We're bringing out a robot that vacuums and mops, with a dock that looks after it. Our customers have pets and children and don't want to touch dirty water every day. The dock should empty the robot's dust, refill its water, wash and dry its mop, and charge it. We sell it under our own brand and a contract manufacturer builds it, 150,000 a year. Anything an owner empties, rinses or untangles has to come out without tools.

With the robot home, the set has to fit a space 420 mm wide, 520 deep and 500 high, and weigh no more than 13 kg dry so that one person can carry it upstairs. The dock runs on 230 V and we'll declare 650 W. It has to pass EN 60335 for household use. It should hold 1.5 litres of clean water, a litre of dirty water and 1.5 litres of dust. The robot will come home up to 10 mm off line to either side, and it still has to connect.

The robot must get under furniture with 125 mm clear, between chair legs 380 mm apart, and over 10 mm door sills. It should carry 0.2 litres of dust and 0.15 of water, travel at 0.25 m/s, and clean for half an hour at full suction. On carpet the mop has to stay 8 mm clear of the floor while the robot keeps vacuuming. Along a wall it should mop to within 10 mm of the skirting; one side is enough, since it can choose which way round it goes.

---

## What the brief fixes

The 380 mm gap sets the robot's size. I take 340 mm across and 105 mm high, with an estimated mass of 3.9 kg. The dock then has 420 mm of width for a 340 mm robot, so nothing large can stand beside it.

The hard cases are these:
- backing up a ramp and over a stop
- lifting the mop without lifting the brush
- joining air, water and power in one straight move
- washing a cloth that is still on the robot

## Main choices

| Question | Chosen | Alternative | Why it loses |
|---|---|---|---|
| Where tanks and bin go | Above the robot | Beside it | 364 + 142 mm for one tank is 506 mm; the limit is 420 |
| | | Behind it | 466 + 94 mm is 560 mm; the limit is 520 |
| Keeping carpet dry | Wheels push down and tip the body up | Mop lifts alone | 9 mm taken from the dust cup costs 0.13 L of 0.25 L |
| Brush | Floats on its own hinge | Fixed in the chassis | It would rise 6 mm with the body and leave the floor |
| Washing the cloth | A short comb travels under it | Fixed blades under all of it | The pad scrubs only 4 mm, so 81 mm of depth needs about 20 long blades, all pressed at once by a light robot |

## A ramp that makes room for washing

The robot backs up a 9° ramp and parks 9.3° nose down. The cloth's underside then lies 39 to 53 mm above the floor. That leaves room for a trough, a lead screw at 20 mm and the comb.

Climbing takes 3.9 × 9.81 × sin 9° = 6 N, or 0.1 N m at each wheel of 35 mm radius. Chocks 3.5 mm high hold the parked robot against its connections. Crossing one takes at most 19 N × 20 mm = 0.38 N m per wheel. The drive gives 0.25 N m rated and 0.6 N m peak.

Kerbs start 99 mm from the centre line and the tyres' inner edges run at 110 mm, so they gather an error of 11 mm. Two tapered pegs then centre the robot to 0.6 mm either way. In the same move it meets a foam boot for dust, a soft water nozzle and two sprung contacts.

## Wheels that also lift

Each wheel sits on a swing arm, and the arm is its gear case. Three 4:1 stages give 5,200 / 64 = 81 rpm, which is 0.30 m/s. At 0.6 N m the last acetal pinion carries 42 N on its teeth.

A long spring pulls each arm down with about 9 N at the tyre. A worm gearmotor turns one cam over each arm and holds without current. With the springs' help, about 17 N is left to lift. The lobe bears 18 mm from the shaft, so the start needs about 0.3 N m against 0.6 N m rated.

The brush deck hangs on trunnions 79 mm behind the roll and can drop 4.5°, or 6 mm. That allows a body tilt of 3°. In reverse the cloth's front edge is 191 mm behind the caster, so it rises 10 mm. Driving forward, the caster sits 16 mm further back, and the same cam angle tips the body slightly more and lifts the cloth about as far. It starts 1 mm into the floor, which leaves 9 mm clear.

The cams' full stroke is about 20 mm. So far it is used only to carry the cloth clear of the ramp when leaving and coming home, and the roll is off the floor then. The tail rises to about 170 mm, and the bay's ceiling is at 202 mm.

A steel block of about 0.46 kg round the caster's stem keeps the centre of mass 10 mm ahead of the axle with a full tank. Without it, the lift would raise the nose.

## Mopping to the wall

At rest the cloth stops 23 mm inside the robot's side. A rack moves the pad 25 mm to the left. The pad plate then touches the skirting first, 8 mm outside the cloth.

## Sills

Driving forward, the caster trails behind its stem. Two skids under the nose, 6 mm above the floor, meet a 10 mm sill first and lift the nose 4 mm. The 24 mm caster then has 6 mm to climb. Behind it the brush guard, which rises only 1.4 mm in the chassis, and the cloth, 9 mm up at its carpet height, still meet the sill, so the control must raise the cams further there.

## Air, water and power in the dock

A 650 W motor draws dust from the robot's rear port up a duct and through the bin's floor. Its housing, guard, the deck and the dryer duct are flame-retardant ABS. The supply and relay are enclosed units. Slots 5 mm wide keep fingers from the impeller.

Tanks stand on their skirts inside a raised kerb and connect through self-closing valves, and a drain takes spills to the trough. A peristaltic pump of 100 mL/min refills the robot in about two minutes. The comb crosses in 244 / 30 = 8 s. A probe stops the wash pump before water reaches the washer's drive.

The battery holds 14.8 V × 3 Ah = 44 Wh. Fan 35 W, roll 15 W, wheels 12 W, and small motors and electronics about 10 W make 72 W, or 37 minutes.

## Materials and processes at 150,000 a year

| Pieces | Material | Process | What it asks of the shape |
|---|---|---|---|
| Shells, chassis, ramp, bin | ABS | Injection moulding | 2.2 to 3.5 mm walls, 0.5° draft, edges leaning 4° where mould halves shut |
| Tanks | SAN | Injection moulding | Open top, separate latched lid |
| Windows, buttons, lenses | PC | Injection moulding | Thin, drawn straight |
| Gear cases | PC-ABS | Injection moulding | Posts and bush in one piece |
| Gears, cams, pad carrier | Acetal | Injection moulding | Gates clear of teeth and thrust faces |
| Caster wheel, side brush, roll core | PA6 | Injection moulding | Gate sunk where an end runs |
| Tyres, brush sleeve, comb | TPE | Injection moulding | Lugs split at the parting |
| Motor pinions | Brass | Turned and hobbed | Plain bore, glued to a knurl |
| Contacts, plates, bumper springs | Bronze, brass, 301 steel | Stamping | Constant sheet, open bends |
| Seals, flap, cloth | Foam, EPDM, felt | Mostly die cutting | Flat outlines |
| Counterweight, guide rods, lift shaft | Steel | Sawn bar | Plain lengths; the weight is also drilled and tapped |
| Wheel springs | 301 steel | Wound | A hook at each end |
| Circuit boards | FR4 | Reflow soldered | Sockets along the edges |

Motors, pumps, lidar, battery, sensors, filters and valves are bought.

## Leads and hoses

On each board, leads share a plug type only where they share a pin-out, so a swapped lead causes no electrical damage. Most dock leads and hoses are connected through a 210 × 110 mm opening in the column's back before its cover snaps on. Wheel and brush leads have slack, since those parts move.

## Building and looking after it

The dock is built upward: base, washer, pumps, column, deck, motor, tower, tanks, bin. The robot is built into its chassis, then closed by its sides, top and bumper. Owners lift out the tanks, bin, filters, dust cup and cloth. Four latches free the brush guard.

## Check against the brief

| Target | Verdict |
|---|---|
| 420 × 520 × 500 mm | Met: 364 × 466 × 449 mm, over ramp and dial |
| 13 kg | Met: 11.55 kg |
| Clean water 1.5 L, dirty 1 L | Met: 1.8 L below the lid's well; about 1.3 L where the dirty float stops it. Whether that spares the owner dirty water every day must be worked out from the water used per wash |
| Dock dust 1.5 L | 2.0 L up to the outlet's top edge; how early dust blocks the screen is to be tested |
| 10 mm off line | Kerbs reach 11 mm; how well their low start steers the tyres is to be tested |
| 125 mm furniture, 380 mm gap | Met: 113 mm with the mop raised; 340 mm |
| 10 mm sills | Not shown: the control must first lift brush guard and cloth over them with the cams; the crossing is then to be tested |
| Robot 0.2 L dust, 0.15 L water | Met: about 0.25 and 0.19 L |
| 0.25 m/s | Met: 0.30 m/s |
| Half an hour | 37 minutes calculated; to be tested |
| Mop 8 mm clear, still vacuuming | 9 mm at the lowest edge on a firm floor; on soft carpet, where the wheels sink in, to be tested |
| 10 mm from skirting | 8 mm on the left with the plate against the skirting; how closely the robot can follow a wall is to be tested |
| No tools | Missed for the side brush, which has one screw, for the caster wheel and rear roller, whose pins are pressed in, and for the wash trough and its comb, which are fixed in the base and are wiped in place. The side brush must clip onto its hexagon, and both small wheels must snap out downward with their axles, their hold to be tested; the washer bars the way of a lift-out tray, so I ask the buyer whether wiping both will do. The model that follows has none of the changes that I ask for, and it can't be released before they are made and the buyer has answered |
| Emptying, refilling, charging, washing, drying | Washing missed at the cloth's two front corners; the rest to be tested |
| 230 V, 650 W, EN 60335 | The motor alone takes 650 W and the 24 V supply can add 60 W and its own losses, over 710 W in all. EN 60335 allows a motor appliance 15% over its declared input, 650 × 1.15 = 747 W, which leaves little for the motor's own spread, so the control board must hold off washing, drying and charging while the motor runs; declared input and approval are to be tested |
| 150,000 a year | The processes suit the number, but the output isn't shown: cycle times, mould cavities and assembly time must be worked out with the contract manufacturer |

There are four weak spots, and all stay open. The comb stops 18 mm short of the cloth's two front corners, and the left one mops along the wall; the front of its head must reach 18 mm further each way, and how it then clears the right limit switch and the bay's wall has to be worked out. The lidar tilts 3° when the mop is raised, so the mapping must correct for it. The charging contacts touch their plates at one corner only; their tips must be domed, and their heating at 0.8 A measured. The 10 mm balance margin is small, so changes at the robot's rear must be weighed, and the balance with both tank and dust cup full worked out; if it falls short, the steel block must grow.

design.py (build123d, millimetres) builds the pieces and their assembly, and ends with product, the parts list, where each made piece names the folder of its shop programs. Its other words: bodies: what moves as one, the first standing still; joins: how the copies of a body hold; joints: a tree, each at 0 in the pose drawn; stops: copies that meet at the end of a range; loops: pins that close a linkage; couples: gears, screws, belts and cables; followers: pushed along until they touch; springs: their two ends; cables: drawn only; order: each copy with the way it comes from, and how far; show: about six seconds of the product at work; along: threaded on before the wire is fixed; bends: pressed aside as the other moves; limbs: a latch, tab or flap that bends as part of its piece; yearly: how many are made in a year; spec: the ratings, loads, sizes and flows of such a product; drives: what moves each axis. Part 1 of 5:

FILE: design.py
"""Robot vacuum and mop on its emptying, refilling and pad-washing dock.

Dock: x to the right, its back wall at y = 0, z up from the floor.
Robot: x to its left, y to its rear, z up from the floor that it stands on; ROBOT sets it on the ramp.
"""
import math
from functools import cache

from build123d import *


# ---- Moulding and fastening
DRAFT = 0.5
LEAN = math.tan(math.radians(DRAFT))
WALL, FLOOR, SKIN, VESSEL = 3, 3.5, 2.2, 2.5  # dock shells, what the robot stands on, robot shells, dust cup and water tank
COVE, THIN_COVE = WALL / 2, 1  # inside corners: of the dock's shells, and of thinner walls and ribs
SHUT_OFF = 4  # the lean of an edge at which the mould's halves shut on each other
SEAM = 0.3
SCREW, SMALL = 2.9, 2.2  # thread-forming screws
PILOT = {SCREW: 2.3, SMALL: 1.75}
CLEAR = {SCREW: 3.2, SMALL: 2.5}
BOSS = {SCREW: 6.2, SMALL: 4.8}


def sin(a):
    return math.sin(math.radians(a))


def cos(a):
    return math.cos(math.radians(a))


def tan(a):
    return math.tan(math.radians(a))


def both(*points):
    """Each point and its mirror image across x = 0."""
    return [(side * p[0], *p[1:]) for p in points for side in (1, -1)]


def bearing(r, a):
    """The place at radius r, a degrees to the left of the robot's nose."""
    return r * sin(a), -r * cos(a)


# ---- Dock, outside
HALF_WIDTH, BACK_R = 182, 18
SOLE_Z, BAY_Z, DECK_Z, RIM_Z, TOP_Z = 1, 202, 232, 433, 442
FRONT_Y, CREASE, CORNER_R = -243, (150, -239), 42
BAND_END_Y, COLUMN_Y, COLUMN_R = -156, -188, 28
CHEEK_Y, CHEEK_Z, SLOPE = -263, 87, 10.3
PLINTH_Y, PLINTH_Z, KNEE_Y = -266, 53, -104.5
BAY_CENTRE_Y, BAY_R, PANEL_X = -271, 173, 118
BEACON_WINDOW = [(-42, 122, 2), (56, 122, 2), (56, 166, 3), (42, 173, 3), (42, 197, 2), (-42, 197, 2)]
BIN_X, BIN_Y, BIN_R, POST_Y, TOP_BEVEL = 6, -118, 11, -101, 1.2
GRIP = (-109, -23, 374, 412)
WINDOW_Z, WINDOW_X, WINDOW_Y, WINDOW_DEPTH = (257, 412), 123, -191, 8
FLUTES, FLUTE_PITCH = 23, 5
DOOR = (-114, -19, 255, 382)
DOOR_SIZE, DIMPLE_Y, SLIDE_WIDTH, SLIDE_GAP = (DOOR[1] - DOOR[0] - 1, DOOR[3] - DOOR[2] - 1), 27, 30.6, 1.2  # the door, and its sliding latch
VENT_Y, VENT_Z, SLOT_PITCH = -66, 160, (7.6, 4)
LID_Y, HINGE_X, HINGE_Z, HINGE_R = -119, 160, 437.5, 4.5
HINGE_Y = LID_Y - HINGE_R - 0.5
DIAL = (112, -72)
FILTER_LID = (-171, 0, -112, -11)
RAMP_X, RAMP_Y, TONGUE_Y, RAMP_SLOPE, TRACK_END_Y = 163, -437, -466, 9, -252

# ---- Dock, inside
TROUGH, TROUGH_BACK = (-168, 168, -216, -140), (148, -105)  # the washer's part, which reaches past the cloth's low edge; half the width and the end of the part under the cloth's rear
TROUGH_Z, TROUGH_FALL, SUMP_HALF = 8, 1, 16  # its floor falls by so many degrees toward the strainer
COLUMN_POSTS, COLUMN_JOINT_Z = both((160, -25), (160, -116)), 140
TOWER_POSTS, TOWER_JOINT_Z = [(0, -205), (0, -145), (-140, -123.5)], 330
ROOF_Z = 430
TANK_X, TANK_Y, TANK_SIZE, TANK_Z = 97, -179, (142, 94), (246, 426)
TANK_LATCH_Y, TANK_LATCH_HALF, TANK_CATCH_Z, TANK_LUG = 12, 11, 410, 1.6
AIR_Y, AIR_Z = -63, 319
MOTOR_BOX, FOAM_X = (-173, -29), -20
RISER = (16, 56, -80, -52)
FEET = both((158, -238), (150, -46))
RAMP_PEGS, PEG_D = both((122, -257)), 6
SOLE_SCREWS, SOLE_END_Y, SOLE_JOINT_Z = both((70, -240), (140, -90)), -62, 7

# ---- Robot, outside
RADIUS, RIM_R, COVER_R = 170, 154, 149.5
FLOOR_Z, STRIP_Z, BUMPER_Z, SKIRT_Z, BELT_Z, EDGE_Z, CROWN_Z = 13, 18, 28, 35, 72, 86.5, 88
SEAM_Y, SEAM_GAP, SEAM_LEAN = -9, 9, 23
MODULE_Y, TANK_FLOOR_Z = 83, 54
FRAME_Z, DOME_Z, PANEL_HALF, TRIM_Y = 78.5, 85, 68, (65, 95)
LIDAR_Y, CAP_Z, CAP_R = -21, (96, 105), 48
BUTTON_Y, BUTTON_X, LIGHT_R = -110, (-22.5, 0, 22.5), 133
EYE_Z, BEZEL, EYE_X = 53, 41, (23.5, 76)
BIG_OVAL, SMALL_OVAL, JET, RUB = (-92, 63, 44, 27), (-52, 57, 21, 12.5), (-88.5, 41.5, 15, 13), (-58, 37, 38, 7)  # y, z, length, height
PORT, SOCKET_X, REFILL = (59, 19, 41), 60, (-54, 63)
PLATE_ANGLE, PLATE_Z, REAR_WINDOW, LATCH_HALF = 144, 78.5, (21, 62, 74.5, 83), 15
CASTER_Y, CASTER_R, CASTER_TRAIL = -128, 12, 8
AXLE, TYRE_R, TYRE_X, SQUASH = (6, 35), 35, (110, 130), 0.4

# ---- Where the robot stands, and how it goes home and leaves
TILT, STAND = 7, (0, -308, 24.3)
ROBOT = Location(STAND, (TILT, 0, 0))
CASTER_AT = (ROBOT * Pos(0, CASTER_Y, CASTER_R)).position
HOME, HOME_PITCH, AWAY = 42, 2.3, 450
OUTWARD = Vector(0, -AWAY, CASTER_R - CASTER_AT.Z).normalized()
DOCKED = Pos(CASTER_AT - OUTWARD * HOME) * Rot(HOME_PITCH, 0, 0) * Pos(-CASTER_AT) * ROBOT


def robot(*point):
    return (ROBOT * Pos(*point)).position


def docked(*point):
    return (DOCKED * Pos(*point)).position


# ---- Dock fittings
PLATFORM_Z = PLINTH_Z + 8
PANEL_FEET = [(57, -88), (-49, -88)]
PUMPS, PUMP_EAR = [(62, -27), (112, -27), (112, -72)], 18
PUMP_EARS = [(x + side * PUMP_EAR, y) for x, y in PUMPS for side in (1, -1)]
DRYER, DRYER_EAR, DRYER_SNOUT = (-91, -52), 30, (-34, -8)
DRYER_DUCT, DRYER_SLOT_Z = (127, 28, 49.5, 72.5), 44  # half its length, its lower and upper edge, and the top of its riser
DRYER_EARS = [(DRYER[0] + side * DRYER_EAR, DRYER[1] - side * DRYER_EAR) for side in (1, -1)]
CORD_AT, CORD_HOLE, PLUG_AT = (-12, -25), 11, (40, -25, 18)
WASH_Y, WASH_Z, ROD_SPREAD, RAIL_X, RAIL_FOOT_Z = -173, 20, 20, 134, TROUGH_Z + 8
RAIL_FEET = both((RAIL_X + 9, WASH_Y - 26), (RAIL_X + 9, WASH_Y + 26))
PARK_X, WASH_TRAVEL, WASH_LEAD = 120, 122, 6
LIMIT_SCREWS, LIMIT_Z = [(146.7, WASH_Y - 11.5), (-146.7, WASH_Y + 11.5)], 32
STRAINER, SPRAY_AT, SPRAY_HALF, NUT_SCREWS = (0, -122), (-137, 25), 108, both((11.3, 0))
STRAINER_SIZE, PROBE_AT, PROBE_Z, FLOOD_Z = (30, 14, 9), (161, -147), 26, 14
COMB, COMB_ROOM = (-30, 51.5), 6.6  # the blades' ends, from the lead screw; what they need under the bay's wall
SERVICE, SERVICE_LATCHES = (210, 110, 145), both((87, 1), (87, -1))  # width, height and middle of the opening through which the leads are plugged
CEILING_SCREWS, CEILING_JOINT_Z = both((150, -210), (45, -150)), 218
TOP_SCREWS = [(-161, -35), (-161, -92), (-25, -115.8), (-6, -10.2)]
TOP_FLANGES, FLANGE_SCREWS, FLANGE_JOINT_Z = [(28, 80), (114, 152)], [(x, -126.2) for x in (36, 70, 142)], 422
RUNNERS, RUNNER_HIGH = (-100, -30), 2.2
GASKET, GASKET_GAP = 4, 2.8  # foam sheet, and the gap that squeezes it by 30%
DUCT_TOP, TANK_LID_Z = DECK_Z + SEAM - GASKET_GAP, TANK_Z[1] + GASKET_GAP + VESSEL
VALVE_AT, SEAT_Z, KERB_Z, KERB_Y, SPILL_AT = (0, 28), 219.5, DECK_Z + 8, -127.5, (-156, -146)
REED, LEVEL_REEDS, BIN_REED = (6, 19), [(16, -175, 272), (-16, -175, 372)], (34, -17)  # a level reed: x, y and its top
UNDER_DECK_Z = DECK_Z - WALL - 8
CONTROL, CONTROL_SIZE = (-82, -52), (104, 66)
CONTROL_HOLES = both((47, 28), (47, -28))
CONTROL_SOCKETS = {name: (11 * k - 38.5, y) for y, names in ((27, ("supply", "bin", "refill pump", "wash pump", "drain pump", "flood", "dryer", "relay")),
                                                             (-27, ("right limit", "clean", "dirty", "beacon", "lamp", "charge", "left limit", "wash"))) for k, name in enumerate(names)}
CONTROL_PLUGS = {name: plug for plug, names in {  # JST series and pins; leads share a kind of plug only where they share a pin-out
    ("XH", 2): ["supply"], ("XH", 3): ["charge"], ("PH", 2): ["refill pump", "wash pump", "drain pump", "dryer"], ("PH", 3): ["wash"], ("PH", 4): ["beacon"],
    ("ZH", 2): ["flood", "clean", "dirty", "left limit", "right limit"], ("ZH", 3): ["bin"], ("GH", 2): ["relay"], ("SH", 2): ["lamp"]}.items() for name in names}
UPRIGHT_SOCKET = {"XH": 6, "PH": 6, "ZH": 4.5, "GH": 3.8, "SH": 3}  # height at which the wires leave the plug
SUPPLY, SUPPLY_EAR, RELAY, RELAY_EAR = (108, -60), 34, (-152, -72), 27
BOX_Z, BOX_FOOT_X, BOX_FEET = (254, 384), -30, [(AIR_Y - 30, 249.5), (AIR_Y + 30, 249.5)]
MOTOR_EAR, MOTOR_X, MOTOR_LEAD, GUARD_X = 52, -47, (-143, -36), -153.8
HEPA, HEPA_Y = (88, 117, 18), -65.5  # it passes the door's opening with 2 mm to spare
FILTER_HALF, FILTER_THICK = 43, 12
SLIDE_TRAVEL, SLIDE_HOOK = 1.8, 1.5  # the filter door's latch: its stroke, and its hook past the door's edge
SLIDE_FRAME_Y, SLIDE_FRAME, SLIDE_LEAF, SLIDE_BAR = 39, (89, 33), 1.1, 4  # the frame behind it: its long sides are leaf springs, its short ones bars
SLIDE_LAND, SLIDE_PEG, SLIDE_PEGS = 0.3, 1.8, both(((SLIDE_FRAME[0] - SLIDE_BAR) / 2, SLIDE_FRAME_Y))  # the bars are glued to lands, which keep the leaves off the door
DOOR_HOOK_X, DOOR_HOOK, DOOR_FOOT = 28, 2.5, (0.45, 1.5)  # the door's hooks, past its lower edge; the height and depth of the feet on which it stands and tilts
MAGNETS, MAGNET_X = [(AIR_Y, 250), (AIR_Y, 380)], 5.4  # two pairs meet here, and hold the bin against its gasket
FLOOR_REBATE, BIN_FLOOR_Z, BIN_FLOOR = 1.2, DECK_Z + 8, 2.4
TRAP, TRAP_HINGE, TRAP_KNUCKLE, TRAP_SWING = (74, 167, -98.5, -14), (64, BIN_FLOOR_Z - 3), 2.8, 94  # the opening in the bin's floor, and its door
TRAP_CATCH, TRAP_SILL_Z, HINGE_PIN = (142, 158), 254, 18
TRAP_PINS = [(BIN_Y + 0.4 + LEAN * BIN_FLOOR_Z, 1), (-LEAN * BIN_FLOOR_Z, -1)]  # where each enters the bin's wall, and its way
CHOCK_Y, CHOCK, BOOT_SQUEEZE = -281, 3.5, 3.8
KERB_NOSE, KERB_KNEE_Y = (99, -385), -325  # the kerbs gather an error of 11 mm either way
SUCTION, NOZZLE, PEG, CONTACT = docked(0, RADIUS, PORT[2]), docked(REFILL[0], 153, REFILL[1]), docked(SOCKET_X, 158, PORT[2]), docked(*bearing(RADIUS, PLATE_ANGLE), PLATE_Z)
CONTACT_ROOT, BEACON_Z, BEACON_Y, DUCT_EAR = (-119.5, CONTACT.Z + 40), 138, -91.5, 41

# ---- Robot fittings
FLOOR_TOP, SEAT_TOP, LEDGE_Z = FLOOR_Z + SKIN, FLOOR_Z + SKIN + 2.6, 22.5
BUMPER_TRAVEL = 4
BUMPER_SCREWS = both(bearing(164.4, 31.5), bearing(164.4, 68))
GUIDE_PINS = both(bearing(153.4, 55))
LEAF_ANGLE, LEAF_R, LEAF_Z, BUMP_ANGLE, BUMP_R, BUMP_Z = 48, 152, 30, 20, 150, 28.2
SHELL_SCREWS = both((160, -8), (154, 44))
FRAME_POSTS, FRAME_JOINT_Z = both((35, -131), (147, 10), (134.5, 69.5)), 69
COVER_SCREWS, COVER_JOINT_Z = both((62, -116), (108, 71)), 71.8
CAP_POSTS = [(x, LIDAR_Y + y) for x, y in both((26, 26), (26, -26))]
PLATE_SCREWS, PLATE_FOOT_Z = both(bearing(161.6, PLATE_ANGLE)), 75.4
HANGERS, HANGER_Z = [(139.5, SMALL_OVAL[0], 90), (-139.5, SMALL_OVAL[0], -90), (104, -100, 55)], 70  # x, y, and the way each looks
HANGER_SCREWS = [h[:2] for h in HANGERS]
CLIFFS, SENSOR_Z = [(50, -125.5, 105), (-50, -125.5, -105), (149, 20.5, 180), (-149, 20.5, 180)], FLOOR_TOP + 7
FLOOR_SENSOR, SPEAKER = (-76, -96, -90), (-63, -101, 180)
LATCH_CATCH_Y, HOOK_HALF, LATCH_FOOT = 142, 14, (90, 100)
SEAL_Y, THROAT_Y = MODULE_Y - GASKET_GAP, MODULE_Y - 4.5
CUP_RIM_Y = MODULE_Y + 2 + 0.75 * GASKET
CUP_HALF, CUP_HOOK, CUP_FILTER = 129, (131.5, 138, 38), (76, 84.4, 16, 21)  # half the sealed width; a hook's sides and underside; the filter's middle and sizes
STEP_Y, STEP_Z, BRACKET_SCREWS = 149, 23, both((30, 157))
ROLLER_Y, ROLLER_R = 158.5, 5
BOARD_Z, KEY_HEIGHT, BOARD_HOLES = 60, 5, both((35, -116), (66, -58))
BOARD_OUTLINE = [(-46, -123), (46, -123), (74, -101), (74, -53), (42, -53), (36, -58), (-36, -58), (-42, -53), (-74, -53), (-74, -101)]
SOCKET_EDGES = [  # the main board's edges, each with its side-entry sockets: lead, JST series, pins. Like plugs have like pin-outs
    ((-25, -123), (25, -123), [("right wall", "GH", 3), ("right bump", "GH", 2), ("right front cliff", "GH", 3), ("obstacle", "GH", 4), ("left front cliff", "GH", 3), ("left bump", "GH", 2)]),
    ((46, -123), (71.5, -103), [("side brush", "PH", 2), ("dirt", "GH", 3), ("left wall", "GH", 3)]),
    ((74, -99), (74, -63), [("left wheel", "PH", 6), ("left rear cliff", "GH", 3), ("left drop", "GH", 2)]),
    ((61, -53), (43, -53), [("fan", "XH", 4)]),
    ((35, -58), (-35, -58), [("lidar", "GH", 5), ("receiver", "SH", 4), ("charge", "PH", 3), ("scrub", "ZH", 2), ("pad reach", "PH", 2), ("water pump", "ZH", 2), ("lift", "PH", 2)]),
    ((-44, -53), (-60, -53), [("brush roll", "XH", 2)]),
    ((-74, -63), (-74, -99), [("right drop", "GH", 2), ("right rear cliff", "GH", 3), ("right wheel", "PH", 6)]),
    ((-71.5, -103), (-46, -123), [("speaker", "SH", 2), ("floor", "SH", 3), ("battery", "XH", 5)]),
]
SOCKET_SIZE = {"SH": (1, 5, 1.5), "GH": (1.25, 4.5, 2.2), "ZH": (1.5, 4.6, 1.9), "PH": (2, 5.3, 2.6), "XH": (2.5, 3.9, 3)}  # pitch, width beside the pins, height of the wires
BATTERY_Y, BATTERY, HATCH_SCREW_X = -73, (70, 37, 37), 43
BATTERY_PLUG = (-38.5, -61.5, 34)  # the mouth of the socket on the pack's end
NOSE_Y, NOSE_RAMP, NOSE_SKID = -135.5, 30, (27.5, 6)  # the ramp that leads a sill under the chassis, and the skids that carry it on to the caster
SPRUE_AT, SPRUE_DRILL = (0, 40), 5  # the chassis is fed here, and the sprue is drilled off
WHEEL_SPRUE_R, WHEEL_SPRUE_DRILL = 2.55, 1.6  # the same for caster wheel and rear roller, whose ends run against their forks
CUP_SPRUE, CUP_SPRUE_DRILL = (SOCKET_X, 143, PORT[2]), 4  # the same for the dust cup, on the floor of a guide socket
RADIO_AT, ANTENNA_AT = (29, -86), (58, -88)
STEM_Y, STEM_TOP, CASTER_WELL_Z = CASTER_Y + CASTER_TRAIL, 42, 31.2
WEIGHT, WEIGHT_HIGH, WEIGHT_BORE, WEIGHT_SCREWS, WEIGHT_TAP = (-28, 28, -23, 21), 25, 12.5, both((23.5, 16.5)), 8  # about the caster's stem

# Spur gears, module 0.6: pinions are shifted out and wheels in
MODULE, SHIFT, BACKLASH = 0.6, 0.3, 0.12
PINION, GEAR, ROLL_CLUSTER, ROLL_GEAR = 12, 48, (54, 24), 36
STAGE = MODULE * (PINION + GEAR) / 2
ROLL_FIRST = MODULE * (PINION + ROLL_CLUSTER[0]) / 2
ROLL_SPAN = ROLL_FIRST + MODULE * (ROLL_CLUSTER[1] + ROLL_GEAR) / 2
CASE_WALL, CLUSTER_Z, SHALLOW, DEEP, BUSH, ROLL_BUSH = 2, (2.7, 7.6), 12.8, 17.7, 12, 6
PIN_FOOT, PIN_PLAY, WHEEL_PIN, BRUSH_PIN, ROLL_STUB = 0.7, 0.3, 18, 14, 4.5
MOTOR_HOLES = [(0, 8.5), (0, -8.5)]
ARM_X, ARM_RISE, ARM_R, ARM_PIVOT, ARM_PEG = 108, 7.5, 17.4, (-21.5, -9), (-23, 19)
WHEEL_LUGS = [(-10, 12.5), (-10, -12.5), (3 * STAGE + 18.3, 0)]
SIDE_AT, SIDE_Z, SIDE_EARS = (58, -99), 36, [(18, 23), (-3, 21)]
SIDE_LUGS = [(-14.8, 0), (9, -16), (2 * STAGE + 11, 14.5)]
ROLL_AT, ROLL_R, ROLL_RISE, ROLL_X = (-10, 19), 19, 50, (-66.7, 78.6)
ROLL_LUGS, ROLL_EARS, ROLL_EAR = [(-14.8, 0), (31, -16.5), (8, 16.5)], [(24, -23.2), (16, 23)], 3.5
BRUSH_HINGE, BRUSH_FLOAT, TRUNNION, BRUSH_STOP_Y = (69, PORT[2]), (-1, 4.5), 5, 29  # the roll drops 6 mm, and stays on the floor while the lift raises the cloth by 10
THROAT, THROAT_GASKET, FORK_X = (31.6, 11.2), 6, (32.1, 34.5)  # half its outside; the gasket is thick enough to follow the float
GUARD_LATCHES, GUARD_EDGE, GUARD_EAR = [(x, side) for x in (-42, 55) for side in (1, -1)], 25, 31  # both from the roll's axis
SKIDS, SKID_HALF = (ROLL_X[0] + 1.7, ROLL_X[1] + 1.3), 5
HOOD_OUTLINE = [(84, -80), (113, -80), (113, -66), (124, -66), (134, -55), (134, 46), (84, 46)]
HOOD_SCREWS, HOOD_Z = [(115.8, -68.8), (136.6, -18), (100, 48.6)], 74
SPRING_X, SPRING_END, DROP_SCREW, DROP_Z = 97, (24, 64), (104.5, -41.6), 65.5
DROP, ARM_STOP = 23, (-50.9, 60)  # degrees, which is 30 mm at the axle; the corner of the hood's rib that stops it there
CAM_R, CAM_REACH, LIFT_X, LIFT_EARS = 5.5, 18, -49.5, [(-67, 22), (-67, 38)]
FAN_AT, FAN_EARS, EAR_Z = (68, 45), [(103, 72), (52, 41)], 40
EXHAUST = (49, 61, 43, 73)  # the duct's bore in y and z, where it sits on the fan's outlet
WATER_PUMP, WATER_EARS, SPIGOT = (-112, 66), [(-129, 57), (-95, 60)], (-112, 59)
DRIPS, PUMP_OUTLETS = [WATER_PUMP, (0, 66), (118, 66)], [WATER_PUMP, (-106, 73), (-118, 73)]
NOZZLE_AT, NOZZLE_SCREW = (124, JET[0]), (129, -78)
BAY_SCREWS = both((60, 126), (122, 93))
PAD_POSTS, PAD_Y, PAD_Z, PAD_REACH, SCRUB, CLOTH = both((30, 103)), (60, 146), 5, 25, 2, 6
SCRUB_AT, RACK_AT, RACK_MODULE, RACK_TEETH = (-45, 68), (-75, 68), 0.8, 16


def gearbox(origin, along, inward):
    """A gear case's frame: its origin at the motor's face, x along the train, z into the case."""
    return Plane(origin, x_dir=along, z_dir=inward).location


ARM_WAY = Vector(0, cos(ARM_RISE), -sin(ARM_RISE))
ARM = {side: gearbox(Vector(side * ARM_X, *AXLE) - ARM_WAY * 3 * STAGE, ARM_WAY, (-side, 0, 0)) for side in (1, -1)}
SIDE_BOX = gearbox((*SIDE_AT, SIDE_Z), (1, 0, 0), (0, 0, 1))
ROLL_WAY = Vector(0, cos(ROLL_RISE), -sin(ROLL_RISE))
ROLL_BOX = gearbox(Vector(ROLL_X[0], *ROLL_AT) - ROLL_WAY * ROLL_SPAN, ROLL_WAY, (-1, 0, 0))
PIVOT, SPRING_EYE, LIFT = (tuple((ARM[-1] * Pos(*p)).position)[1:] for p in (ARM_PIVOT, ARM_PEG, (33, ARM_R + CAM_R + 0.02)))


# ---- Sketches and features
def rect(x0, x1, y0, y1, r=0):
    with BuildSketch() as s:
        with Locations(((x0 + x1) / 2, (y0 + y1) / 2)):
            RectangleRounded(abs(x1 - x0), abs(y1 - y0), r) if r else Rectangle(abs(x1 - x0), abs(y1 - y0))
    return s.sketch


def patch(x, y, w, h, r=0):
    return rect(x - w / 2, x + w / 2, y - h / 2, y + h / 2, r)


def pattern(sketch, centres):
    return Sketch([sketch.face().moved(Pos(*c)) for c in centres or [(0, 0)]])


def disc(d, *centres):
    with BuildSketch() as s:
        Circle(d / 2)
    return pattern(s.sketch, centres)


def oval(w, h, *centres):
    with BuildSketch() as s:
        SlotOverall(max(w, h), min(w, h), rotation=90 * (h > w))
    return pattern(s.sketch, centres)


def hexagon(across, centre=(0, 0)):
    with BuildSketch() as s:
        with Locations(centre):
            RegularPolygon(across / 2, 6, major_radius=False)
    return s.sketch


def poly(*corners):
    """A polygon; a corner (x, y, r) is rounded."""
    twice_area = sum(a[0] * b[1] - a[1] * b[0] for a, b in zip(corners, corners[1:] + corners[:1]))
    with BuildSketch() as s:
        Polygon(*[c[:2] for c in corners[:: 1 if twice_area > 0 else -1]], align=None)
        for x, y, r in (c for c in corners if len(c) == 3):
            fillet(s.vertices().sort_by_distance((x, y, 0))[0], r)
    return s.sketch


def inset(sketch, by):
    if not by:
        return sketch
    with BuildSketch() as s:
        add(sketch)
        offset(amount=-by, kind=Kind.INTERSECTION)
    return s.sketch


def blunt(sketch, r):
    """The sketch with each of its kinks rounded."""
    ways = lambda vertex: [edge.tangent_at(Vector(vertex)) for edge in sketch.edges() if edge.distance_to(vertex) < 0.001]
    with BuildSketch() as s:
        add(sketch)
        fillet([vertex for vertex in s.vertices() if Vector.cross(*ways(vertex)).length > 0.05], r)
    return s.sketch


def prism(sketch, a, b, axis="Z", draft=DRAFT):
    """The sketch drawn from level a to level b, narrowing by draft. Along X it is drawn in (y, z), along Y in (x, z)."""
    plane, way = {"X": (Plane.YZ, 1), "Y": (Plane.XZ, -1), "Z": (Plane.XY, 1)}[axis]
    rise, solids = way * (b - a), []
    for face in sketch.faces():
        solid = Solid.extrude(face, (0, 0, rise))
        if draft:
            sides = [f for f in solid.faces() if abs(f.normal_at().Z) < 0.5]
            solid = solid.draft(sides, Plane((0, 0, 0), z_dir=(0, 0, rise)), draft)
        solids.append(solid.moved(plane.offset(way * a).location))
    return Part(solids)


def pad(sketch, a, b, axis="Z", draft=DRAFT):
    add(prism(sketch, a, b, axis, draft), clean=False)


def at_level(edges, level, axis="Z"):
    return ShapeList(edge for edge in edges if all(abs(getattr(edge.position_at(u), axis) - level) < 0.001 for u in (0, 0.4, 1)))


def roots(part, level, axis, way):
    """The edges at that level from which a wall rises, that way along the axis."""
    return [edge for face in part.faces() if way * (getattr(face.center(), axis) - level) > 0.01 for edge in at_level(face.edges(), level, axis)]


def sharp_edges(part, faces):
    """The edges of these faces at which the part's skin turns by more than 30 degrees."""
    normals = {}
    for face in part.faces():
        for edge in face.edges():
            normals.setdefault(edge, []).append(face.normal_at(edge.center()))
    return ShapeList(edge for edge in dict.fromkeys(edge for face in faces for edge in face.edges()) if normals[edge][0].get_angle(normals[edge][-1]) > 30)


def pocket(sketch, a, b, axis="Z", draft=DRAFT, cove=0):
    """cove: the radius between its floor and its walls."""
    room = prism(sketch, a, b, axis, draft)
    cut(room.fillet(cove, at_level(room.edges(), b, axis)) if cove else room)


def gate_dimple(at, inward, d):
    """What the point of a drill leaves where it takes a sprue off."""
    cut(Solid.make_cone(d / 2, 0, d / 2 / tan(59), Plane(at, z_dir=inward)))


def pierce(sketch, a, b, axis="Z"):
    pocket(sketch, a, b, axis, 0)


def cut(*tools):
    add(list(tools), clean=False, mode=Mode.SUBTRACT)


def keep(tool):
    add(tool, mode=Mode.INTERSECT)


def block(x0, x1, y0, y1, z0, z1):
    return prism(rect(x0, x1, y0, y1), z0, z1, draft=0)


def turned(*profile, at=(0, 0)):
    """The (r, z) profile revolved about an upright axis."""
    with BuildPart() as p:
        revolve(Plane.XZ * poly(*profile), Axis.Z)
    return Pos(*at) * Rot(0, 0, 90) * p.part


def bosses(points, root, top, screw=SCREW, axis="Z", deep=None):
    """Screw bosses, cored down to the wall that they stand on."""
    way = math.copysign(1, top - root)
    pad(disc(BOSS[screw] + 2 * LEAN * abs(top - root), *points), root - way * 0.5, top, axis)
    pocket(disc(PILOT[screw] + 0.06, *points), top, top - way * (deep or abs(top - root)), axis)


def wells(points, mouth, end, d, wall):
    """Hollow posts; a screw goes down inside each, and through its end."""
    way = math.copysign(1, end - mouth)
    pad(disc(d + 2 * wall, *points), mouth, end)
    pocket(disc(d, *points), mouth, end - way * wall)
    pierce(disc(CLEAR[SCREW], *points), end, end - way * wall)


def posts(points, mouth, top, d, wall):
    """Hollow posts that carry a screw boss on top."""
    pad(disc(d + 2 * wall, *points), mouth, top - 9)
    pocket(disc(d, *points), mouth, top - 9 - wall)
    bosses(points, top - 9, top)


def grille(y, z, columns, rows, where=lambda y, z: True):
    """Staggered rows of air slots."""
    across, up = SLOT_PITCH
    spots = [(y + across * (c - (columns - 1 - r % 2) / 2), z + up * (r - (rows - 1) / 2)) for r in range(rows) for c in range(columns - r % 2)]
    return oval(5.2, 1.9, *[s for s in spots if where(*s)])


# ---- Dock shells
def side_x(z):
    return HALF_WIDTH - LEAN * z


def plinth_z(y):
    return PLINTH_Z - max(KNEE_Y - y, 0) * tan(SLOPE)


def leaning(plan, z0, z1, inward=0):
    """A stretch of the dock's wall, which leans in by the draft from the floor to the top."""
    return prism(inset(plan, inward + LEAN * z0), z0, z1)


def under(*line):
    """All that lies below a line of (y, z) points, right across the dock."""
    return prism(poly((line[0][0], -20), *line, (line[-1][0], -20)), -250, 250, "X", 0)


def under_plinth(lift=0, *knee_radius):
    return under((-300, plinth_z(-300) + lift), (KNEE_Y, PLINTH_Z + lift, *knee_radius), (40, PLINTH_Z + lift))


def base_plan(front, r):
    return poly(*[(s * HALF_WIDTH, front, r) for s in (-1, 1)], *[(s * HALF_WIDTH, 0, BACK_R) for s in (1, -1)])


@cache
def tower_plan():
    x, y = CREASE
    straight = y + math.sqrt(CORNER_R**2 - (x - HALF_WIDTH + CORNER_R) ** 2)
    with BuildSketch() as s:
        with BuildLine():
            ThreePointArc((-x, y), (0, FRONT_Y), (x, y))
            RadiusArc((x, y), (HALF_WIDTH, straight), -CORNER_R)
            Polyline((HALF_WIDTH, straight), (HALF_WIDTH, 0), (-HALF_WIDTH, 0), (-HALF_WIDTH, straight))
            RadiusArc((-HALF_WIDTH, straight), (-x, y), -CORNER_R)
        make_face()
        fillet(s.vertices().group_by(Axis.Y)[-1], BACK_R)
    return s.sketch


def bay(z0, z1, wider=0):
    """The round bay in which the robot parks."""
    return prism(disc(2 * (BAY_R + wider + LEAN * z1), (0, BAY_CENTRE_Y)), z1, z0)


def trough_floor_z(x):
    return TROUGH_Z + max(abs(x) - SUMP_HALF, 0) * tan(TROUGH_FALL)


def trough(wall=0):
    """The wash trough's room, or with a wall its outside."""
    (_, x1, y0, y1), (x2, y2), r = TROUGH, TROUGH_BACK, 5.4 + wall
    half = [(x1 + wall, y0 - wall, r), (x1 + wall, y1 + wall, r), (x2 + wall, y1 + wall, 7 - wall), (x2 + wall, y2 + wall, r)]
    floor = [(x, trough_floor_z(x) - wall) for x in (-200, -SUMP_HALF, SUMP_HALF, 200)]
    tub = prism(poly(*half, *[(-x, y, r) for x, y, r in half[::-1]]), 60, 0, draft=1) & prism(poly(*floor, (200, 70), (-200, 70)), 0, -250, "Y", 0)
    return tub.fillet(COVE + wall / 2, sharp_edges(tub, [face for face in tub.faces() if face.normal_at().Z < -0.9]))


@cache
def plinth_room():
    with BuildPart() as p:
        pad(inset(base_plan(PLINTH_Y, 7), WALL), 0, 60)
        keep(under_plinth(-WALL, 20))
        cut(trough(WALL))
        fillet(sharp_edges(p.part, [face for face in p.faces() if face.normal_at().Z > 0.9 and face.center().Z > 2 * TROUGH_Z]), COVE)
    return p.part


def cord_stowage():
    """The notch in the plinth's back wall."""
    return poly((-70, 0), (70, 0), (62, 34, 6), (-62, 34, 6))


def make_plinth():
    with BuildPart() as p:
        add(leaning(base_plan(PLINTH_Y, 7), SOLE_Z, 60))
        keep(under_plinth())
        cut(trough())
        cut(plinth_room())
        ribs = [prism(rect(x - 1.2, x + 1.2, y0, y1), 52, 12) for x in (-105, -35, 35, 105) for y0, y1 in ((PLINTH_Y + 1.5, TROUGH[2] - 0.5), (TROUGH_BACK[1] + 0.5, -62))]
        add(Part() + ribs & under_plinth(-1))
        fillet(p.edges(Select.NEW), 0.8)
        add(prism(disc(17, *FEET), 52, 3) & under_plinth(-1))  # legs for the rubber feet
        fillet(p.edges(Select.NEW), THIN_COVE)
        pocket(disc(17 - 2 * WALL, *FEET), 60, 3 + WALL, cove=COVE)
        for x, y in both((side_x(PLINTH_Z) - WALL - 1.3, -70), (side_x(PLINTH_Z) - WALL - 1.1, -232)):  # tabs that locate the column
            pad(patch(x, y, 2, 30), plinth_z(y) - 2.9 * (y < KNEE_Y) - 0.5, plinth_z(y) + 6)
        pad(rect(-80, 80, -WALL - 2.8, -WALL - 0.8), PLINTH_Z - 0.5, PLINTH_Z + 6)
        posts(COLUMN_POSTS, 47, COLUMN_JOINT_Z, 9, 2.2)
        bosses(PANEL_FEET + PUMP_EARS + DRYER_EARS, PLINTH_Z, PLATFORM_Z)
        pad(disc(BOSS[SCREW], *RAIL_FEET), trough_floor_z(RAIL_X) - 1, TROUGH_Z - 2.4)
        bosses(RAIL_FEET, TROUGH_Z, RAIL_FOOT_Z)
        pad(flipped(rect(RAIL_X + 0.5, RAIL_X + 2.5, TROUGH[2] - 0.5, WASH_Y - 31.3)), trough_floor_z(RAIL_X) - 1, WASH_Z, draft=1)  # ribs that guide the rail blocks in
        bosses(LIMIT_SCREWS, trough_floor_z(RAIL_X), LIMIT_Z, SMALL, deep=16)
        bosses([PROBE_AT], trough_floor_z(RAIL_X), PROBE_Z, SMALL, deep=14)
        long, wide, _ = STRAINER_SIZE
        pad(patch(*STRAINER, long + 2, wide + 2, 2) - patch(*STRAINER, long - 1, wide - 1, 1) - patch(*STRAINER, long - 10, wide + 4), TROUGH_Z - 0.5, TROUGH_Z + 2.4, draft=0)  # two clips, open to the sump
        pad(Sketch() + [patch(x, SPRAY_AT[0], 2.6, 9.2) for x in (-87, 87)], TROUGH_Z + 0.5, SPRAY_AT[1] - 0.5)  # saddles for the spray bar
        pierce(disc(6.06, SPRAY_AT), -90, 90, "X")
        for x, y in SOLE_SCREWS:
            bosses([(x, y)], plinth_z(y) - WALL + 0.6, SOLE_JOINT_Z, deep=12)
        pierce(disc(PEG_D - 0.06, *RAMP_PEGS), 15, 35)
        pierce(disc(CORD_HOLE - 0.1, CORD_AT), 45, 60)
        pierce(cord_stowage(), 1, -6, "Y")
        for side in (1, -1):
            pocket(patch(side * 180, 31, 26, 4), 1, -12, "Y", 2)  # the cord leaves at either corner
    return p.part


def make_sole():
    """Closes the plinth ahead of the cord's stowage."""
    with BuildPart() as p:
        plan = inset(base_plan(PLINTH_Y, 7), WALL + 0.5) & rect(-200, 200, -280, SOLE_END_Y + 3)
        pad(plan - disc(17.6, *FEET[:2]), SOLE_Z, SOLE_Z + FLOOR, draft=0)
        pad(Sketch() + [rect(-140, 140, y - 1.1, y + 1.1) for y in (-252, -222, -98, -76)], SOLE_Z + 1, 11)
        pad(rect(-176, 176, SOLE_END_Y + 0.4, SOLE_END_Y + 3), SOLE_Z + 1, PLINTH_Z - 2 * WALL - 1)
        wells(SOLE_SCREWS, SOLE_Z, SOLE_JOINT_Z, 6.6, 2.2)
    return p.part


def track_z(y):
    """The top of the ramp's ribs, on which the tyres stand."""
    axle = robot(0, *AXLE)
    return axle.Z - (TYRE_R - SQUASH) / cos(RAMP_SLOPE) + (y - axle.Y) * tan(RAMP_SLOPE)


def make_ramp():
    def below_track(drop):
        return under((-480, track_z(-480) - drop), (-240, track_z(-240) - drop))

    def below_tongue(drop):
        level = lambda y: CASTER_AT.Z - CASTER_R + (y - CASTER_AT.Y) * OUTWARD.Z / OUTWARD.Y - drop
        return under((TONGUE_Y - 1, 2.5 - drop), (-450, level(-450)), (-370, level(-370)))

    back, groove, track_x = PLINTH_Y - 0.4, 1.5, 92
    plan = poly((-RAMP_X, RAMP_Y, 24), (RAMP_X, RAMP_Y, 24), (RAMP_X, back), (-RAMP_X, back))
    tongue = poly((-47, TONGUE_Y, 26), (47, TONGUE_Y, 26), (62, -380), (-62, -380))
    with BuildPart() as p:
        add(prism(plan, 0, 40) & below_track(groove))
        add(prism(tongue, 0, 12) & below_tongue(0))
        for side in (1, -1):  # the tracks reach over the plinth
            add((prism(rect(side * 98, side * 146, back - 2, TRACK_END_Y), 20, 40) & below_track(groove)) - below_track(groove + 3))
        pad(disc(PEG_D, *RAMP_PEGS), track_z(RAMP_PEGS[0][1]) - 3.5, 22, draft=0)
        pocket(disc(2.4, *RAMP_PEGS), 22, track_z(RAMP_PEGS[0][1]) - 4.5)
        with BuildPart(mode=Mode.SUBTRACT):
            room = (prism(inset(plan, WALL - 15 * LEAN), -15, 40) & below_track(groove + FLOOR)).solid()
            add(room.fillet(COVE, max(room.faces(), key=lambda face: face.normal_at().Z).edges()))
            add(prism(inset(tongue, WALL), 0, 12) & below_tongue(WALL))
            pocket(Sketch() + [rect(x - 1.1, x + 1.1, -470, -260) for x in range(-150, 151, 20) if abs(x) < 140] + [rect(-170, 170, y - 1.1, y + 1.1) for y in (-300, -335)], 40, 0)
        teeth = []
        for y in range(RAMP_Y + 2, TRACK_END_Y - 4, 7):
            tooth = poly((y, track_z(y) - groove - 0.5), (y + 0.7, track_z(y + 0.7)), (y + 3.9, track_z(y + 3.9)), (y + 5, track_z(y + 5) - groove - 0.5))
            corner = 24 - math.sqrt(24**2 - max(RAMP_Y + 24 - y, 0) ** 2)
            x0, x1 = (99, 145) if y + 5 > back - 0.4 else (track_x, RAMP_X - 0.5 - corner)
            teeth += [prism(tooth, side * x0, side * x1, "X", 0) for side in (1, -1)]
        add(teeth)
        for side in (1, -1):  # kerbs steer the tyres
            line = [KERB_NOSE, (TYRE_X[0] - 0.3, KERB_KNEE_Y), (TYRE_X[0] - 0.3, TRACK_END_Y - 4)]
            kerb = prism(poly(*[(side * x, y, 1.2) for x, y in line], *[(side * (x - 2.9), y, 1.2) for x, y in line[::-1]]), 8, 45)
            crest = under(*[(y, track_z(y) + high) for y, high in ((-390, 2.4), (-350, 3.2), (-335, 5), (-240, 5))])  # low where the side brush parks
            add((kerb & crest) - below_track(groove + 0.6))
            chock = poly(*[(CHOCK_Y + y, track_z(CHOCK_Y + y) + z) for y, z in ((-0.4, -groove - 0.6), (1, CHOCK), (3.9, CHOCK), (5.4, -groove - 0.6))])
            pad(chock, side * (TYRE_X[0] - 1.5), side * (TYRE_X[1] + 5), "X", 0)  # holds the parked robot against the boot and the contacts
        heel = robot(0, ROLL_AT[0] + SKID_HALF, 0)
        rail = poly(*[(y, heel.Z + (y - heel.Y) * tan(RAMP_SLOPE) - drop) for y, drop in ((-350, 2.2), (-342, 0), (back - 1, 0), (back - 1, 2.2))])
        for x in SKIDS:  # the brush guard's skids run on these
            pad(rail, x - 3, x + 3, "X", 0)
    return p.part


def below_ledge(drop):
    return under((-280, CHEEK_Z - 17 * tan(SLOPE) - drop), (-140, CHEEK_Z + 123 * tan(SLOPE) - drop))


@cache
def column_room():
    with BuildPart() as p:
        add(leaning(base_plan(COLUMN_Y, COLUMN_R), 10, DECK_Z - WALL, WALL))
        add(leaning(base_plan(CHEEK_Y, 4), 10, 115, WALL) & below_ledge(WALL))
        cut(bay(5, 240, WALL) & block(-200, 200, -232, 0, 0, 250))
    return p.part


SERVICE_AT = Plane((0, -LEAN * SERVICE[2], SERVICE[2]), x_dir=(-1, 0, 0), z_dir=(0, 1, LEAN)).location  # on the column's back, z outward


def comb_way():
    """The gap under the bay's wall, through which the comb runs."""
    return under_plinth(COMB_ROOM) & prism(flipped(rect(78, RAIL_X + 1, -200, TROUGH_BACK[1] - 2)), 20, 70, draft=1)


def ledge_blend():
    """The cove in which each corner of the column stands on its cheek."""
    r, y = COLUMN_R - 1.5, COLUMN_Y + COLUMN_R
    cove = Rot(SLOPE, 0, 0) * turned((r - 1, -1), (r + 4.2, -1), (r + 4.2, -0.1), (r, -0.1, 4), (r, 4.2), (r - 1, 4.2))
    coves = [Pos(x, y, CHEEK_Z + (y - CHEEK_Y) * tan(SLOPE)) * cove for x, _ in both((HALF_WIDTH - COLUMN_R, y))]
    return Part() + coves & leaning(base_plan(CHEEK_Y, 4), 15, 140) & block(-200, 200, -200, y, 0, 140)


def panel_place():
    """The gap in the bay's wall that the back panel fills."""
    half = lambda z: PANEL_X + 2.1 - LEAN * (240 - z)
    return prism(poly((-half(10), 10), (half(10), 10), (half(240), 240), (-half(240), 240)), -150, -60, "Y", 1)


def band_lap():
    """Behind the band's ends, the inner half of the column's wall leans back."""
    return prism(poly((BAND_END_Y, BAY_Z), (BAND_END_Y + (240 - BAY_Z) * tan(SHUT_OFF), 240), (-260, 240), (-260, BAY_Z)), -200, 200, "X", 0)


def make_column():
    with BuildPart() as p:
        add(leaning(base_plan(COLUMN_Y, COLUMN_R), 15, DECK_Z))
        add(leaning(base_plan(CHEEK_Y, 4), 15, 115) & below_ledge(0))
        add(ledge_blend())
        cut(bay(5, 240))
        cut(column_room())
        cut(under_plinth())
        cut(leaning(tower_plan(), BAY_Z, 240, WALL) & block(-170, 170, -250, -60, BAY_Z, 250))
        cut(prism(poly((BAND_END_Y, BAY_Z), (BAND_END_Y + 0.3, 240), (-260, 240), (-260, BAY_Z)), -200, 200, "X", 0))  # the band's place
        cut(leaning(tower_plan(), DECK_Z - WALL, 240, WALL / 2))  # rebate for the deck
        cut(panel_place())
        cut(band_lap() & prism(rect(-side_x(DECK_Z) + WALL / 2, side_x(DECK_Z) - WALL / 2, -200, -100), DECK_Z, BAY_Z))
        pierce(grille(VENT_Y, VENT_Z, 6, 10), -190, -170, "X")
        cut(comb_way())
        cut(SERVICE_AT * prism(patch(0, 0, *SERVICE[:2], 6), -5, 1, draft=0), SERVICE_AT * prism(patch(0, 0, SERVICE[0] + 6, SERVICE[1] + 6, 9), -1.5, 1, draft=0))
    return p.part


def make_service_cover():
    """Lies flat, its outside up. A blade pushed into each window frees its latch."""
    w, h, _ = SERVICE
    latch = [(-7, -2), (-6.85, -15, 2), (-0.45, -15, 2), (-0.35, -7), (0.7, -3.7), (0.7, -3.1), (-0.3, -3.1), (-0.35, -1), (-1.85, -1), (-2, -13.4), (-5.25, -13.4), (-5.4, -2)]
    with BuildPart() as p:
        pad(patch(0, 0, w + 5.4, h + 5.4, 8.7), -1.5, 0, draft=0)
        pad(patch(0, 0, w - 0.6, h - 0.6, 5.7), -1.5, -2.6, draft=0)
        for x, way in SERVICE_LATCHES:
            pierce(rect(x - 7.5, x + 7.5, way * (h / 2 - 5.4), way * (h / 2 + 4)), -3, 1)
            add(prism(poly(*[(way * (h / 2 + out), *rest) for out, *rest in latch]), x - 7, x + 7, "X", 0) & prism(patch(x, way * h / 2, 12, 20), 0, -16))
    return p.part


def make_band():
    with BuildPart() as p:
        add(leaning(tower_plan(), BAY_Z, DECK_Z))
        cut(leaning(tower_plan(), BAY_Z - 1, 240, WALL))
        cut(leaning(tower_plan(), DECK_Z - WALL, 240, WALL / 2))
        keep(prism(rect(-200, 200, -260, BAND_END_Y - SEAM), BAY_Z, 240))
        pierce(oval(12, 4, (0, BAY_Z + 6.5)), -250, -230, "Y")
    return p.part


def make_badge():
    with BuildPart() as p:
        pad(poly((-58, DECK_Z), (-52, 215, 5), (52, 215, 5), (58, DECK_Z)), -235, -250, "Y", 0)
        keep(leaning(tower_plan(), 210, 240, -1.8))
        cut(leaning(tower_plan(), 210, 240))
    return p.part


def make_lamp_lens():
    with BuildPart() as p:
        pad(oval(11.9, 3.9, (0, BAY_Z + 6.5)), -238, -241.2, "Y", 0)
        pad(patch(0, BAY_Z + 6.7, 20, 7, 1), -236.6, -240, "Y", 0)
        cut(leaning(tower_plan(), BAY_Z, 220, -1) - leaning(tower_plan(), BAY_Z, 220, WALL) - prism(oval(11.9, 3.9, (0, BAY_Z + 6.5)), -230, -250, "Y", 0))
    return p.part


def make_ceiling():
    with BuildPart() as p:
        plan = inset(tower_plan(), WALL + LEAN * BAY_Z + 0.05)
        pad(plan & rect(-200, 200, -260, COLUMN_Y + 20) + disc(2 * (BAY_R + 6), (0, BAY_CENTRE_Y)), BAY_Z, BAY_Z + WALL)
        for x in (-70, 0, 70):
            pad(rect(x - 1, x + 1, -228, -130), BAY_Z + 1, BAY_Z + 10)
        wells(CEILING_SCREWS, BAY_Z, CEILING_JOINT_Z, 7, 2.2)
    return p.part

def window_void(side, grown):
    """The bevelled opening round a tank's corner."""
    z0, z1 = WINDOW_Z[0] - grown, WINDOW_Z[1] + grown
    a, b = Vector(WINDOW_X, -238), Vector(side_x(330), WINDOW_Y)
    along = (b - a).normalized()
    out = Vector(along.Y, -along.X)
    middle = (a + b) / 2 - out * grown
    across = Plane((middle.X, middle.Y, 0), x_dir=along, z_dir=out)
    with BuildPart() as p:
        add(across * prism(rect(-(b - a).length / 2 - 3 - grown, (b - a).length / 2 + 3 + grown, z0, z1, 5 + grown), 0, 40, draft=-2))
        for z, way in ((z0, 1), (z1, -1)):  # sill and lintel slope in toward the tank
            cut(prism(inset(tower_plan(), LEAN * z - 5.5) & rect(40, 250, -260, -100), z - way * 3, z + way * 9, draft=55))
    return p.part if side > 0 else p.part.mirror(Plane.YZ)


def window_seat(side, play=0):
    """The opening in the tower's corner that takes a window frame."""
    z0, z1, end = WINDOW_Z[0] - 2.6 + play, WINDOW_Z[1] + 2.6, -270
    with BuildPart() as p:
        pad(rect(WINDOW_X - 8, 215, z0, z1, 4), WINDOW_Y + 9, end, "Y", -1)
        keep(prism(rect(end - 10, WINDOW_Y + 8.5, z0 - 2, z1 + 2, 6), 100, 230, "X", 0))
        cut(leaning(tower_plan(), 240, 425, WALL + 0.02))
    return p.part if side > 0 else p.part.mirror(Plane.YZ)


def window_place(side):
    """A window frame's own frame: y up, and z out across the tower's corner."""
    along = Vector(side_x(330) - WINDOW_X, side * (WINDOW_Y + 238))
    return Plane((side * WINDOW_X, -238, WINDOW_Z[0]), x_dir=along, z_dir=(along.Y, -along.X, 0)).location


def make_window_frame(side):
    home = window_place(side).inverse()
    with BuildPart() as p:
        add(home * window_void(side, 2.4))
        add(home * window_seat(side, 0.25))
        keep(home * leaning(tower_plan(), 240, 425))
        cut(home * leaning(tower_plan(), 240, 425, WINDOW_DEPTH))
        cut(home * window_void(side, 0))
    return p.part


def tower_outline(z, inward=0):
    """The tower's section at height z, with the corner that the bin takes left out."""
    recede = LEAN * (z - DECK_Z) + inward
    return inset(tower_plan(), LEAN * z + inward) - rect(BIN_X - 2 - recede, 250, BIN_Y - recede, 50, COVE + recede)


@cache
def tower_room():
    with BuildPart() as p:
        pad(blunt(tower_outline(DECK_Z - 5, WALL), 4), DECK_Z - 5, ROOF_Z - WALL)
        fillet(at_level(p.edges(), ROOF_Z - WALL), COVE)
        pocket(rect(-22.5 - WALL, 22.5 + WALL, -270, -229 + WALL, 5 + WALL), RIM_Z + 1, 417 - WALL, draft=12)
    return p.part


def top_bevel():
    """What the bevel takes off the dock's upper edge."""
    low, high = TOP_Z - TOP_BEVEL - 1, TOP_Z + 1
    return prism(inset(tower_plan(), -2), low, high, draft=0) - prism(inset(tower_plan(), LEAN * TOP_Z - 1), low, high, draft=45)


def bin_shoulder(gap=0):
    """The bin's side, with its rounded front corner."""
    y, z = BIN_Y - 1.15 + BIN_R, RIM_Z - SEAM - BIN_R
    return disc(2 * (BIN_R + gap), (y, z)) + rect(y, 10, z, z + BIN_R + gap) + rect(BIN_Y - 10, 10, DECK_Z - 1, z)


def make_tower():
    front_r = (CREASE[0] ** 2 + (CREASE[1] - FRONT_Y) ** 2) / (2 * (CREASE[1] - FRONT_Y))
    face_y = lambda x: FRONT_Y + LEAN * DECK_Z + x * x / (2 * front_r)
    flutes = [poly((x - 2.2, face_y(x) - 0.6), (x + 2.2, face_y(x) - 0.6), (x, face_y(x) + 0.6)).face() for x in (FLUTE_PITCH * (k - (FLUTES - 1) / 2) for k in range(FLUTES))]
    with BuildPart() as p:
        pad(tower_outline(DECK_Z), DECK_Z, TOP_Z)
        cut(prism(poly((LID_Y, TOP_Z + 1), (LID_Y - 0.2, RIM_Z), (-260, RIM_Z), (-260, TOP_Z + 1)), -200, 200, "X", 0))
        cut(block(BIN_X - 8, 200, -260, 10, RIM_Z, 450))
        pocket(blunt(tower_outline(TOP_Z, WALL - 0.3), COVE + 0.3), TOP_Z, ROOF_Z, cove=THIN_COVE)
        post = poly((LID_Y - 2, 410), (LID_Y - 2, RIM_Z), (LID_Y - 0.2, RIM_Z), (LID_Y, TOP_Z), (POST_Y - SEAM, TOP_Z), (POST_Y - SEAM - 0.3, 410)) - bin_shoulder(SEAM)
        add(prism(post, 170, 190, "X", 0) & leaning(tower_plan(), 400, TOP_Z) - leaning(tower_plan(), 400, TOP_Z, WALL - 0.3))
        cut(top_bevel())
        pocket(rect(-22.5, 22.5, -270, -229, 5), RIM_Z + 1, 417, draft=12)  # finger scoop under the lid
        pierce(poly((-74, TOP_Z + 1), (-72, RIM_Z, 4), (-40, RIM_Z, 4), (-38, TOP_Z + 1)), -190, -170, "X")  # and one under the filter lid
        cut(tower_room())
        wells(TOWER_POSTS, ROOF_Z, TOWER_JOINT_Z, 8.4, 2.2)
        for side in (1, -1):
            pierce(Pos(side * TANK_X, TANK_Y) * (tank_plan(-1) + tank_latches(TANK_LUG + 2.9, TANK_LATCH_HALF + 3.6)), ROOF_Z - 4, ROOF_Z + 1)
            cut(window_seat(side))
        pierce(rect(-23, -4, AIR_Y - 47, AIR_Y + 47, 2), ROOF_Z - 4, ROOF_Z + 1)  # the foam filter lifts out here
        pierce(disc(CLEAR[SCREW], *TOP_SCREWS), ROOF_Z - 4, ROOF_Z + 1)
        pierce(Sketch() + [rect(x0 - SEAM, x1 + SEAM, LID_Y - 5, LID_Y + 2) for x0, x1 in TOP_FLANGES], ROOF_Z, RIM_Z + 1)  # the top cover is screwed down here
        pad(disc(9.6, *FLANGE_SCREWS) + [rect(x - 4.8, x + 4.8, y, LID_Y - 2) for x, y in FLANGE_SCREWS], ROOF_Z - 1, FLANGE_JOINT_Z - 2.2)
        pocket(disc(6.7, *FLANGE_SCREWS), ROOF_Z, FLANGE_JOINT_Z)
        pierce(disc(CLEAR[SCREW], *FLANGE_SCREWS), FLANGE_JOINT_Z - 3, FLANGE_JOINT_Z)
        pierce(rect(*DOOR, 7), -190, -174, "X")
        add(prism(patch(AIR_Y, AIR_Z, 82, 102, 14), 2, 8, "X", 0) - leaning(rect(BIN_X - 1.2 - GASKET_GAP, 100, -200, 50), 240, 400))  # the gasket's seat
        pierce(patch(AIR_Y, AIR_Z, 70, 90, 8), -4, 8, "X")  # from the bin to the motor
        pierce(disc(10.2, *MAGNETS), MAGNET_X - 3.03, MAGNET_X, "X")
        cut(*[Solid.extrude(Pos(0, 0, DECK_Z) * flute, (0, LEAN * 205, 205)) for flute in flutes])
    return p.part


def slide_outline(wider=0, lower=0):
    return oval(SLIDE_WIDTH + 2 * wider, 80 + SLIDE_WIDTH + 2 * wider, (0, DIMPLE_Y + 40 - lower))


def make_filter_door():
    """Lies flat, its outside up, about the middle of its opening. It is hooked over the sill and swung shut."""
    (w, h), (high, deep) = DOOR_SIZE, DOOR_FOOT
    free = lambda x, y: math.hypot(x, min(y - DIMPLE_Y, 0)) > 21 and y < 51
    hook = poly((2, -deep), (-high, -deep), (-high, -WALL - 0.05), (-DOOR_HOOK, -WALL - 0.05), (-DOOR_HOOK, -WALL - 1.2), (-1, -WALL - 2.4), (1.8, -WALL - 2.4), (2, -WALL))
    with BuildPart() as p:
        pad(patch(0, 0, w, h, 6.5), -WALL, 0, draft=0)
        pierce(slide_outline(SLIDE_GAP, SLIDE_TRAVEL - SLIDE_GAP), -WALL, 0)  # the end of this slot stops the latch
        pad(pattern(patch(0, 0, SLIDE_BAR - 0.6, SLIDE_FRAME[1], 1), SLIDE_PEGS), -WALL + 0.5, -WALL - SLIDE_LAND, draft=0)  # lands and pegs for the latch
        pad(disc(SLIDE_PEG, *SLIDE_PEGS), -WALL, -WALL - 2.5)
        for x in (-DOOR_HOOK_X, DOOR_HOOK_X):  # feet and hooks
            pad(Pos(-h / 2, 0) * hook, x - 8, x + 8, "X", 0)
        pierce(grille(0, -3, 11, 29, free), -WALL - 1, 1)
    return p.part


def make_filter_latch():
    """Drawn as it sits in the filter door. A finger in its dimple slides it down against four leaves, and tilts the door out."""
    top, back, (w, h) = DOOR_SIZE[1] / 2, -WALL - SLIDE_LAND, SLIDE_FRAME
    frame = patch(0, SLIDE_FRAME_Y, w, h, 1) - patch(0, SLIDE_FRAME_Y, w - 2 * SLIDE_BAR, h - 2 * SLIDE_LEAF, 0.6)
    hook = poly((-2, -WALL - 0.1), (SLIDE_HOOK, -WALL - 0.1), (SLIDE_HOOK, -WALL - 0.7), (0, -WALL - 2.4), (-1.8, -WALL - 2.4))
    with BuildPart() as p:
        pad(slide_outline() & rect(-20, 20, 0, top), back, 0)
        pad(frame, back, back - WALL)  # it also keeps the exhaust filter in its seat
        add(turned((0, -5), (12, -5), (14.5, back + 0.2), (0, back + 0.2), at=(0, DIMPLE_Y)))
        cut(turned((0, -2.6), (11, -2.6, 3), (12.5, 0), (0, 0), at=(0, DIMPLE_Y)))
        pad(Pos(top, 0) * hook, -8, 8, "X", 0)
        pierce(disc(SLIDE_PEG + 0.1, *SLIDE_PEGS), back, back - WALL)
    return p.part


def hinge_barrel(grown=0):
    return disc(2 * (HINGE_R + grown), (HINGE_Y, HINGE_Z))


def hinge_bore(side):
    at = (HINGE_Y, HINGE_Z)
    return prism(disc(2.47, at), side * (HINGE_X - 9.5), side * 171, "X", 0) + prism(disc(3.2, at), side * 170, side * 215, "X", 0)


def make_lid():
    with BuildPart() as p:
        add(leaning(tower_plan(), RIM_Z, TOP_Z))
        chamfer(p.edges().group_by(Axis.Z)[-1], TOP_BEVEL)
        keep(prism(rect(-260, HINGE_Y, RIM_Z, TOP_Z) + hinge_barrel(), -200, 200, "X", 0))
        room = inset(tower_plan(), LEAN * RIM_Z + WALL) & rect(-200, 200, -260, HINGE_Y + 2)
        pocket(room - [patch(x, HINGE_Y, 15.2, 15.2) for x, _ in both((HINGE_X, 0))] - rect(-200, 200, HINGE_Y - 2.5, 0) + rect(-148, 148, HINGE_Y - 5, HINGE_Y + 1.5), RIM_Z, TOP_Z - WALL)
        for x, _ in both((HINGE_X, 0)):
            pocket(rect(x - 5.45, x + 5.45, HINGE_Y - HINGE_R - 0.8, 0), TOP_Z, RIM_Z)
            cut(hinge_bore(math.copysign(1, x)))
        for x in (-100, -35, 35, 100):
            pad(rect(x - 0.8, x + 0.8, -232, HINGE_Y + 2), TOP_Z - 1, RIM_Z + 2)
        for x, _ in both((HINGE_X - 6.5, 0), (HINGE_X + 6.5, 0)):  # they carry the open lid's load from its knuckles
            pad(rect(x - 0.9, x + 0.9, -190, HINGE_Y - 6), TOP_Z - 1, RIM_Z + 0.5)
    return p.part


def top_plan(inward):
    """Behind the lid: flush over the bin, inside the tower's rim at the left."""
    whole = inset(tower_plan(), LEAN * RIM_Z + inward) & rect(BIN_X - 7.7 + inward, 200, LID_Y + inward, 10)
    return whole + (inset(tower_plan(), LEAN * TOP_Z + WALL + inward) & rect(-200, 20, LID_Y + inward, 10))
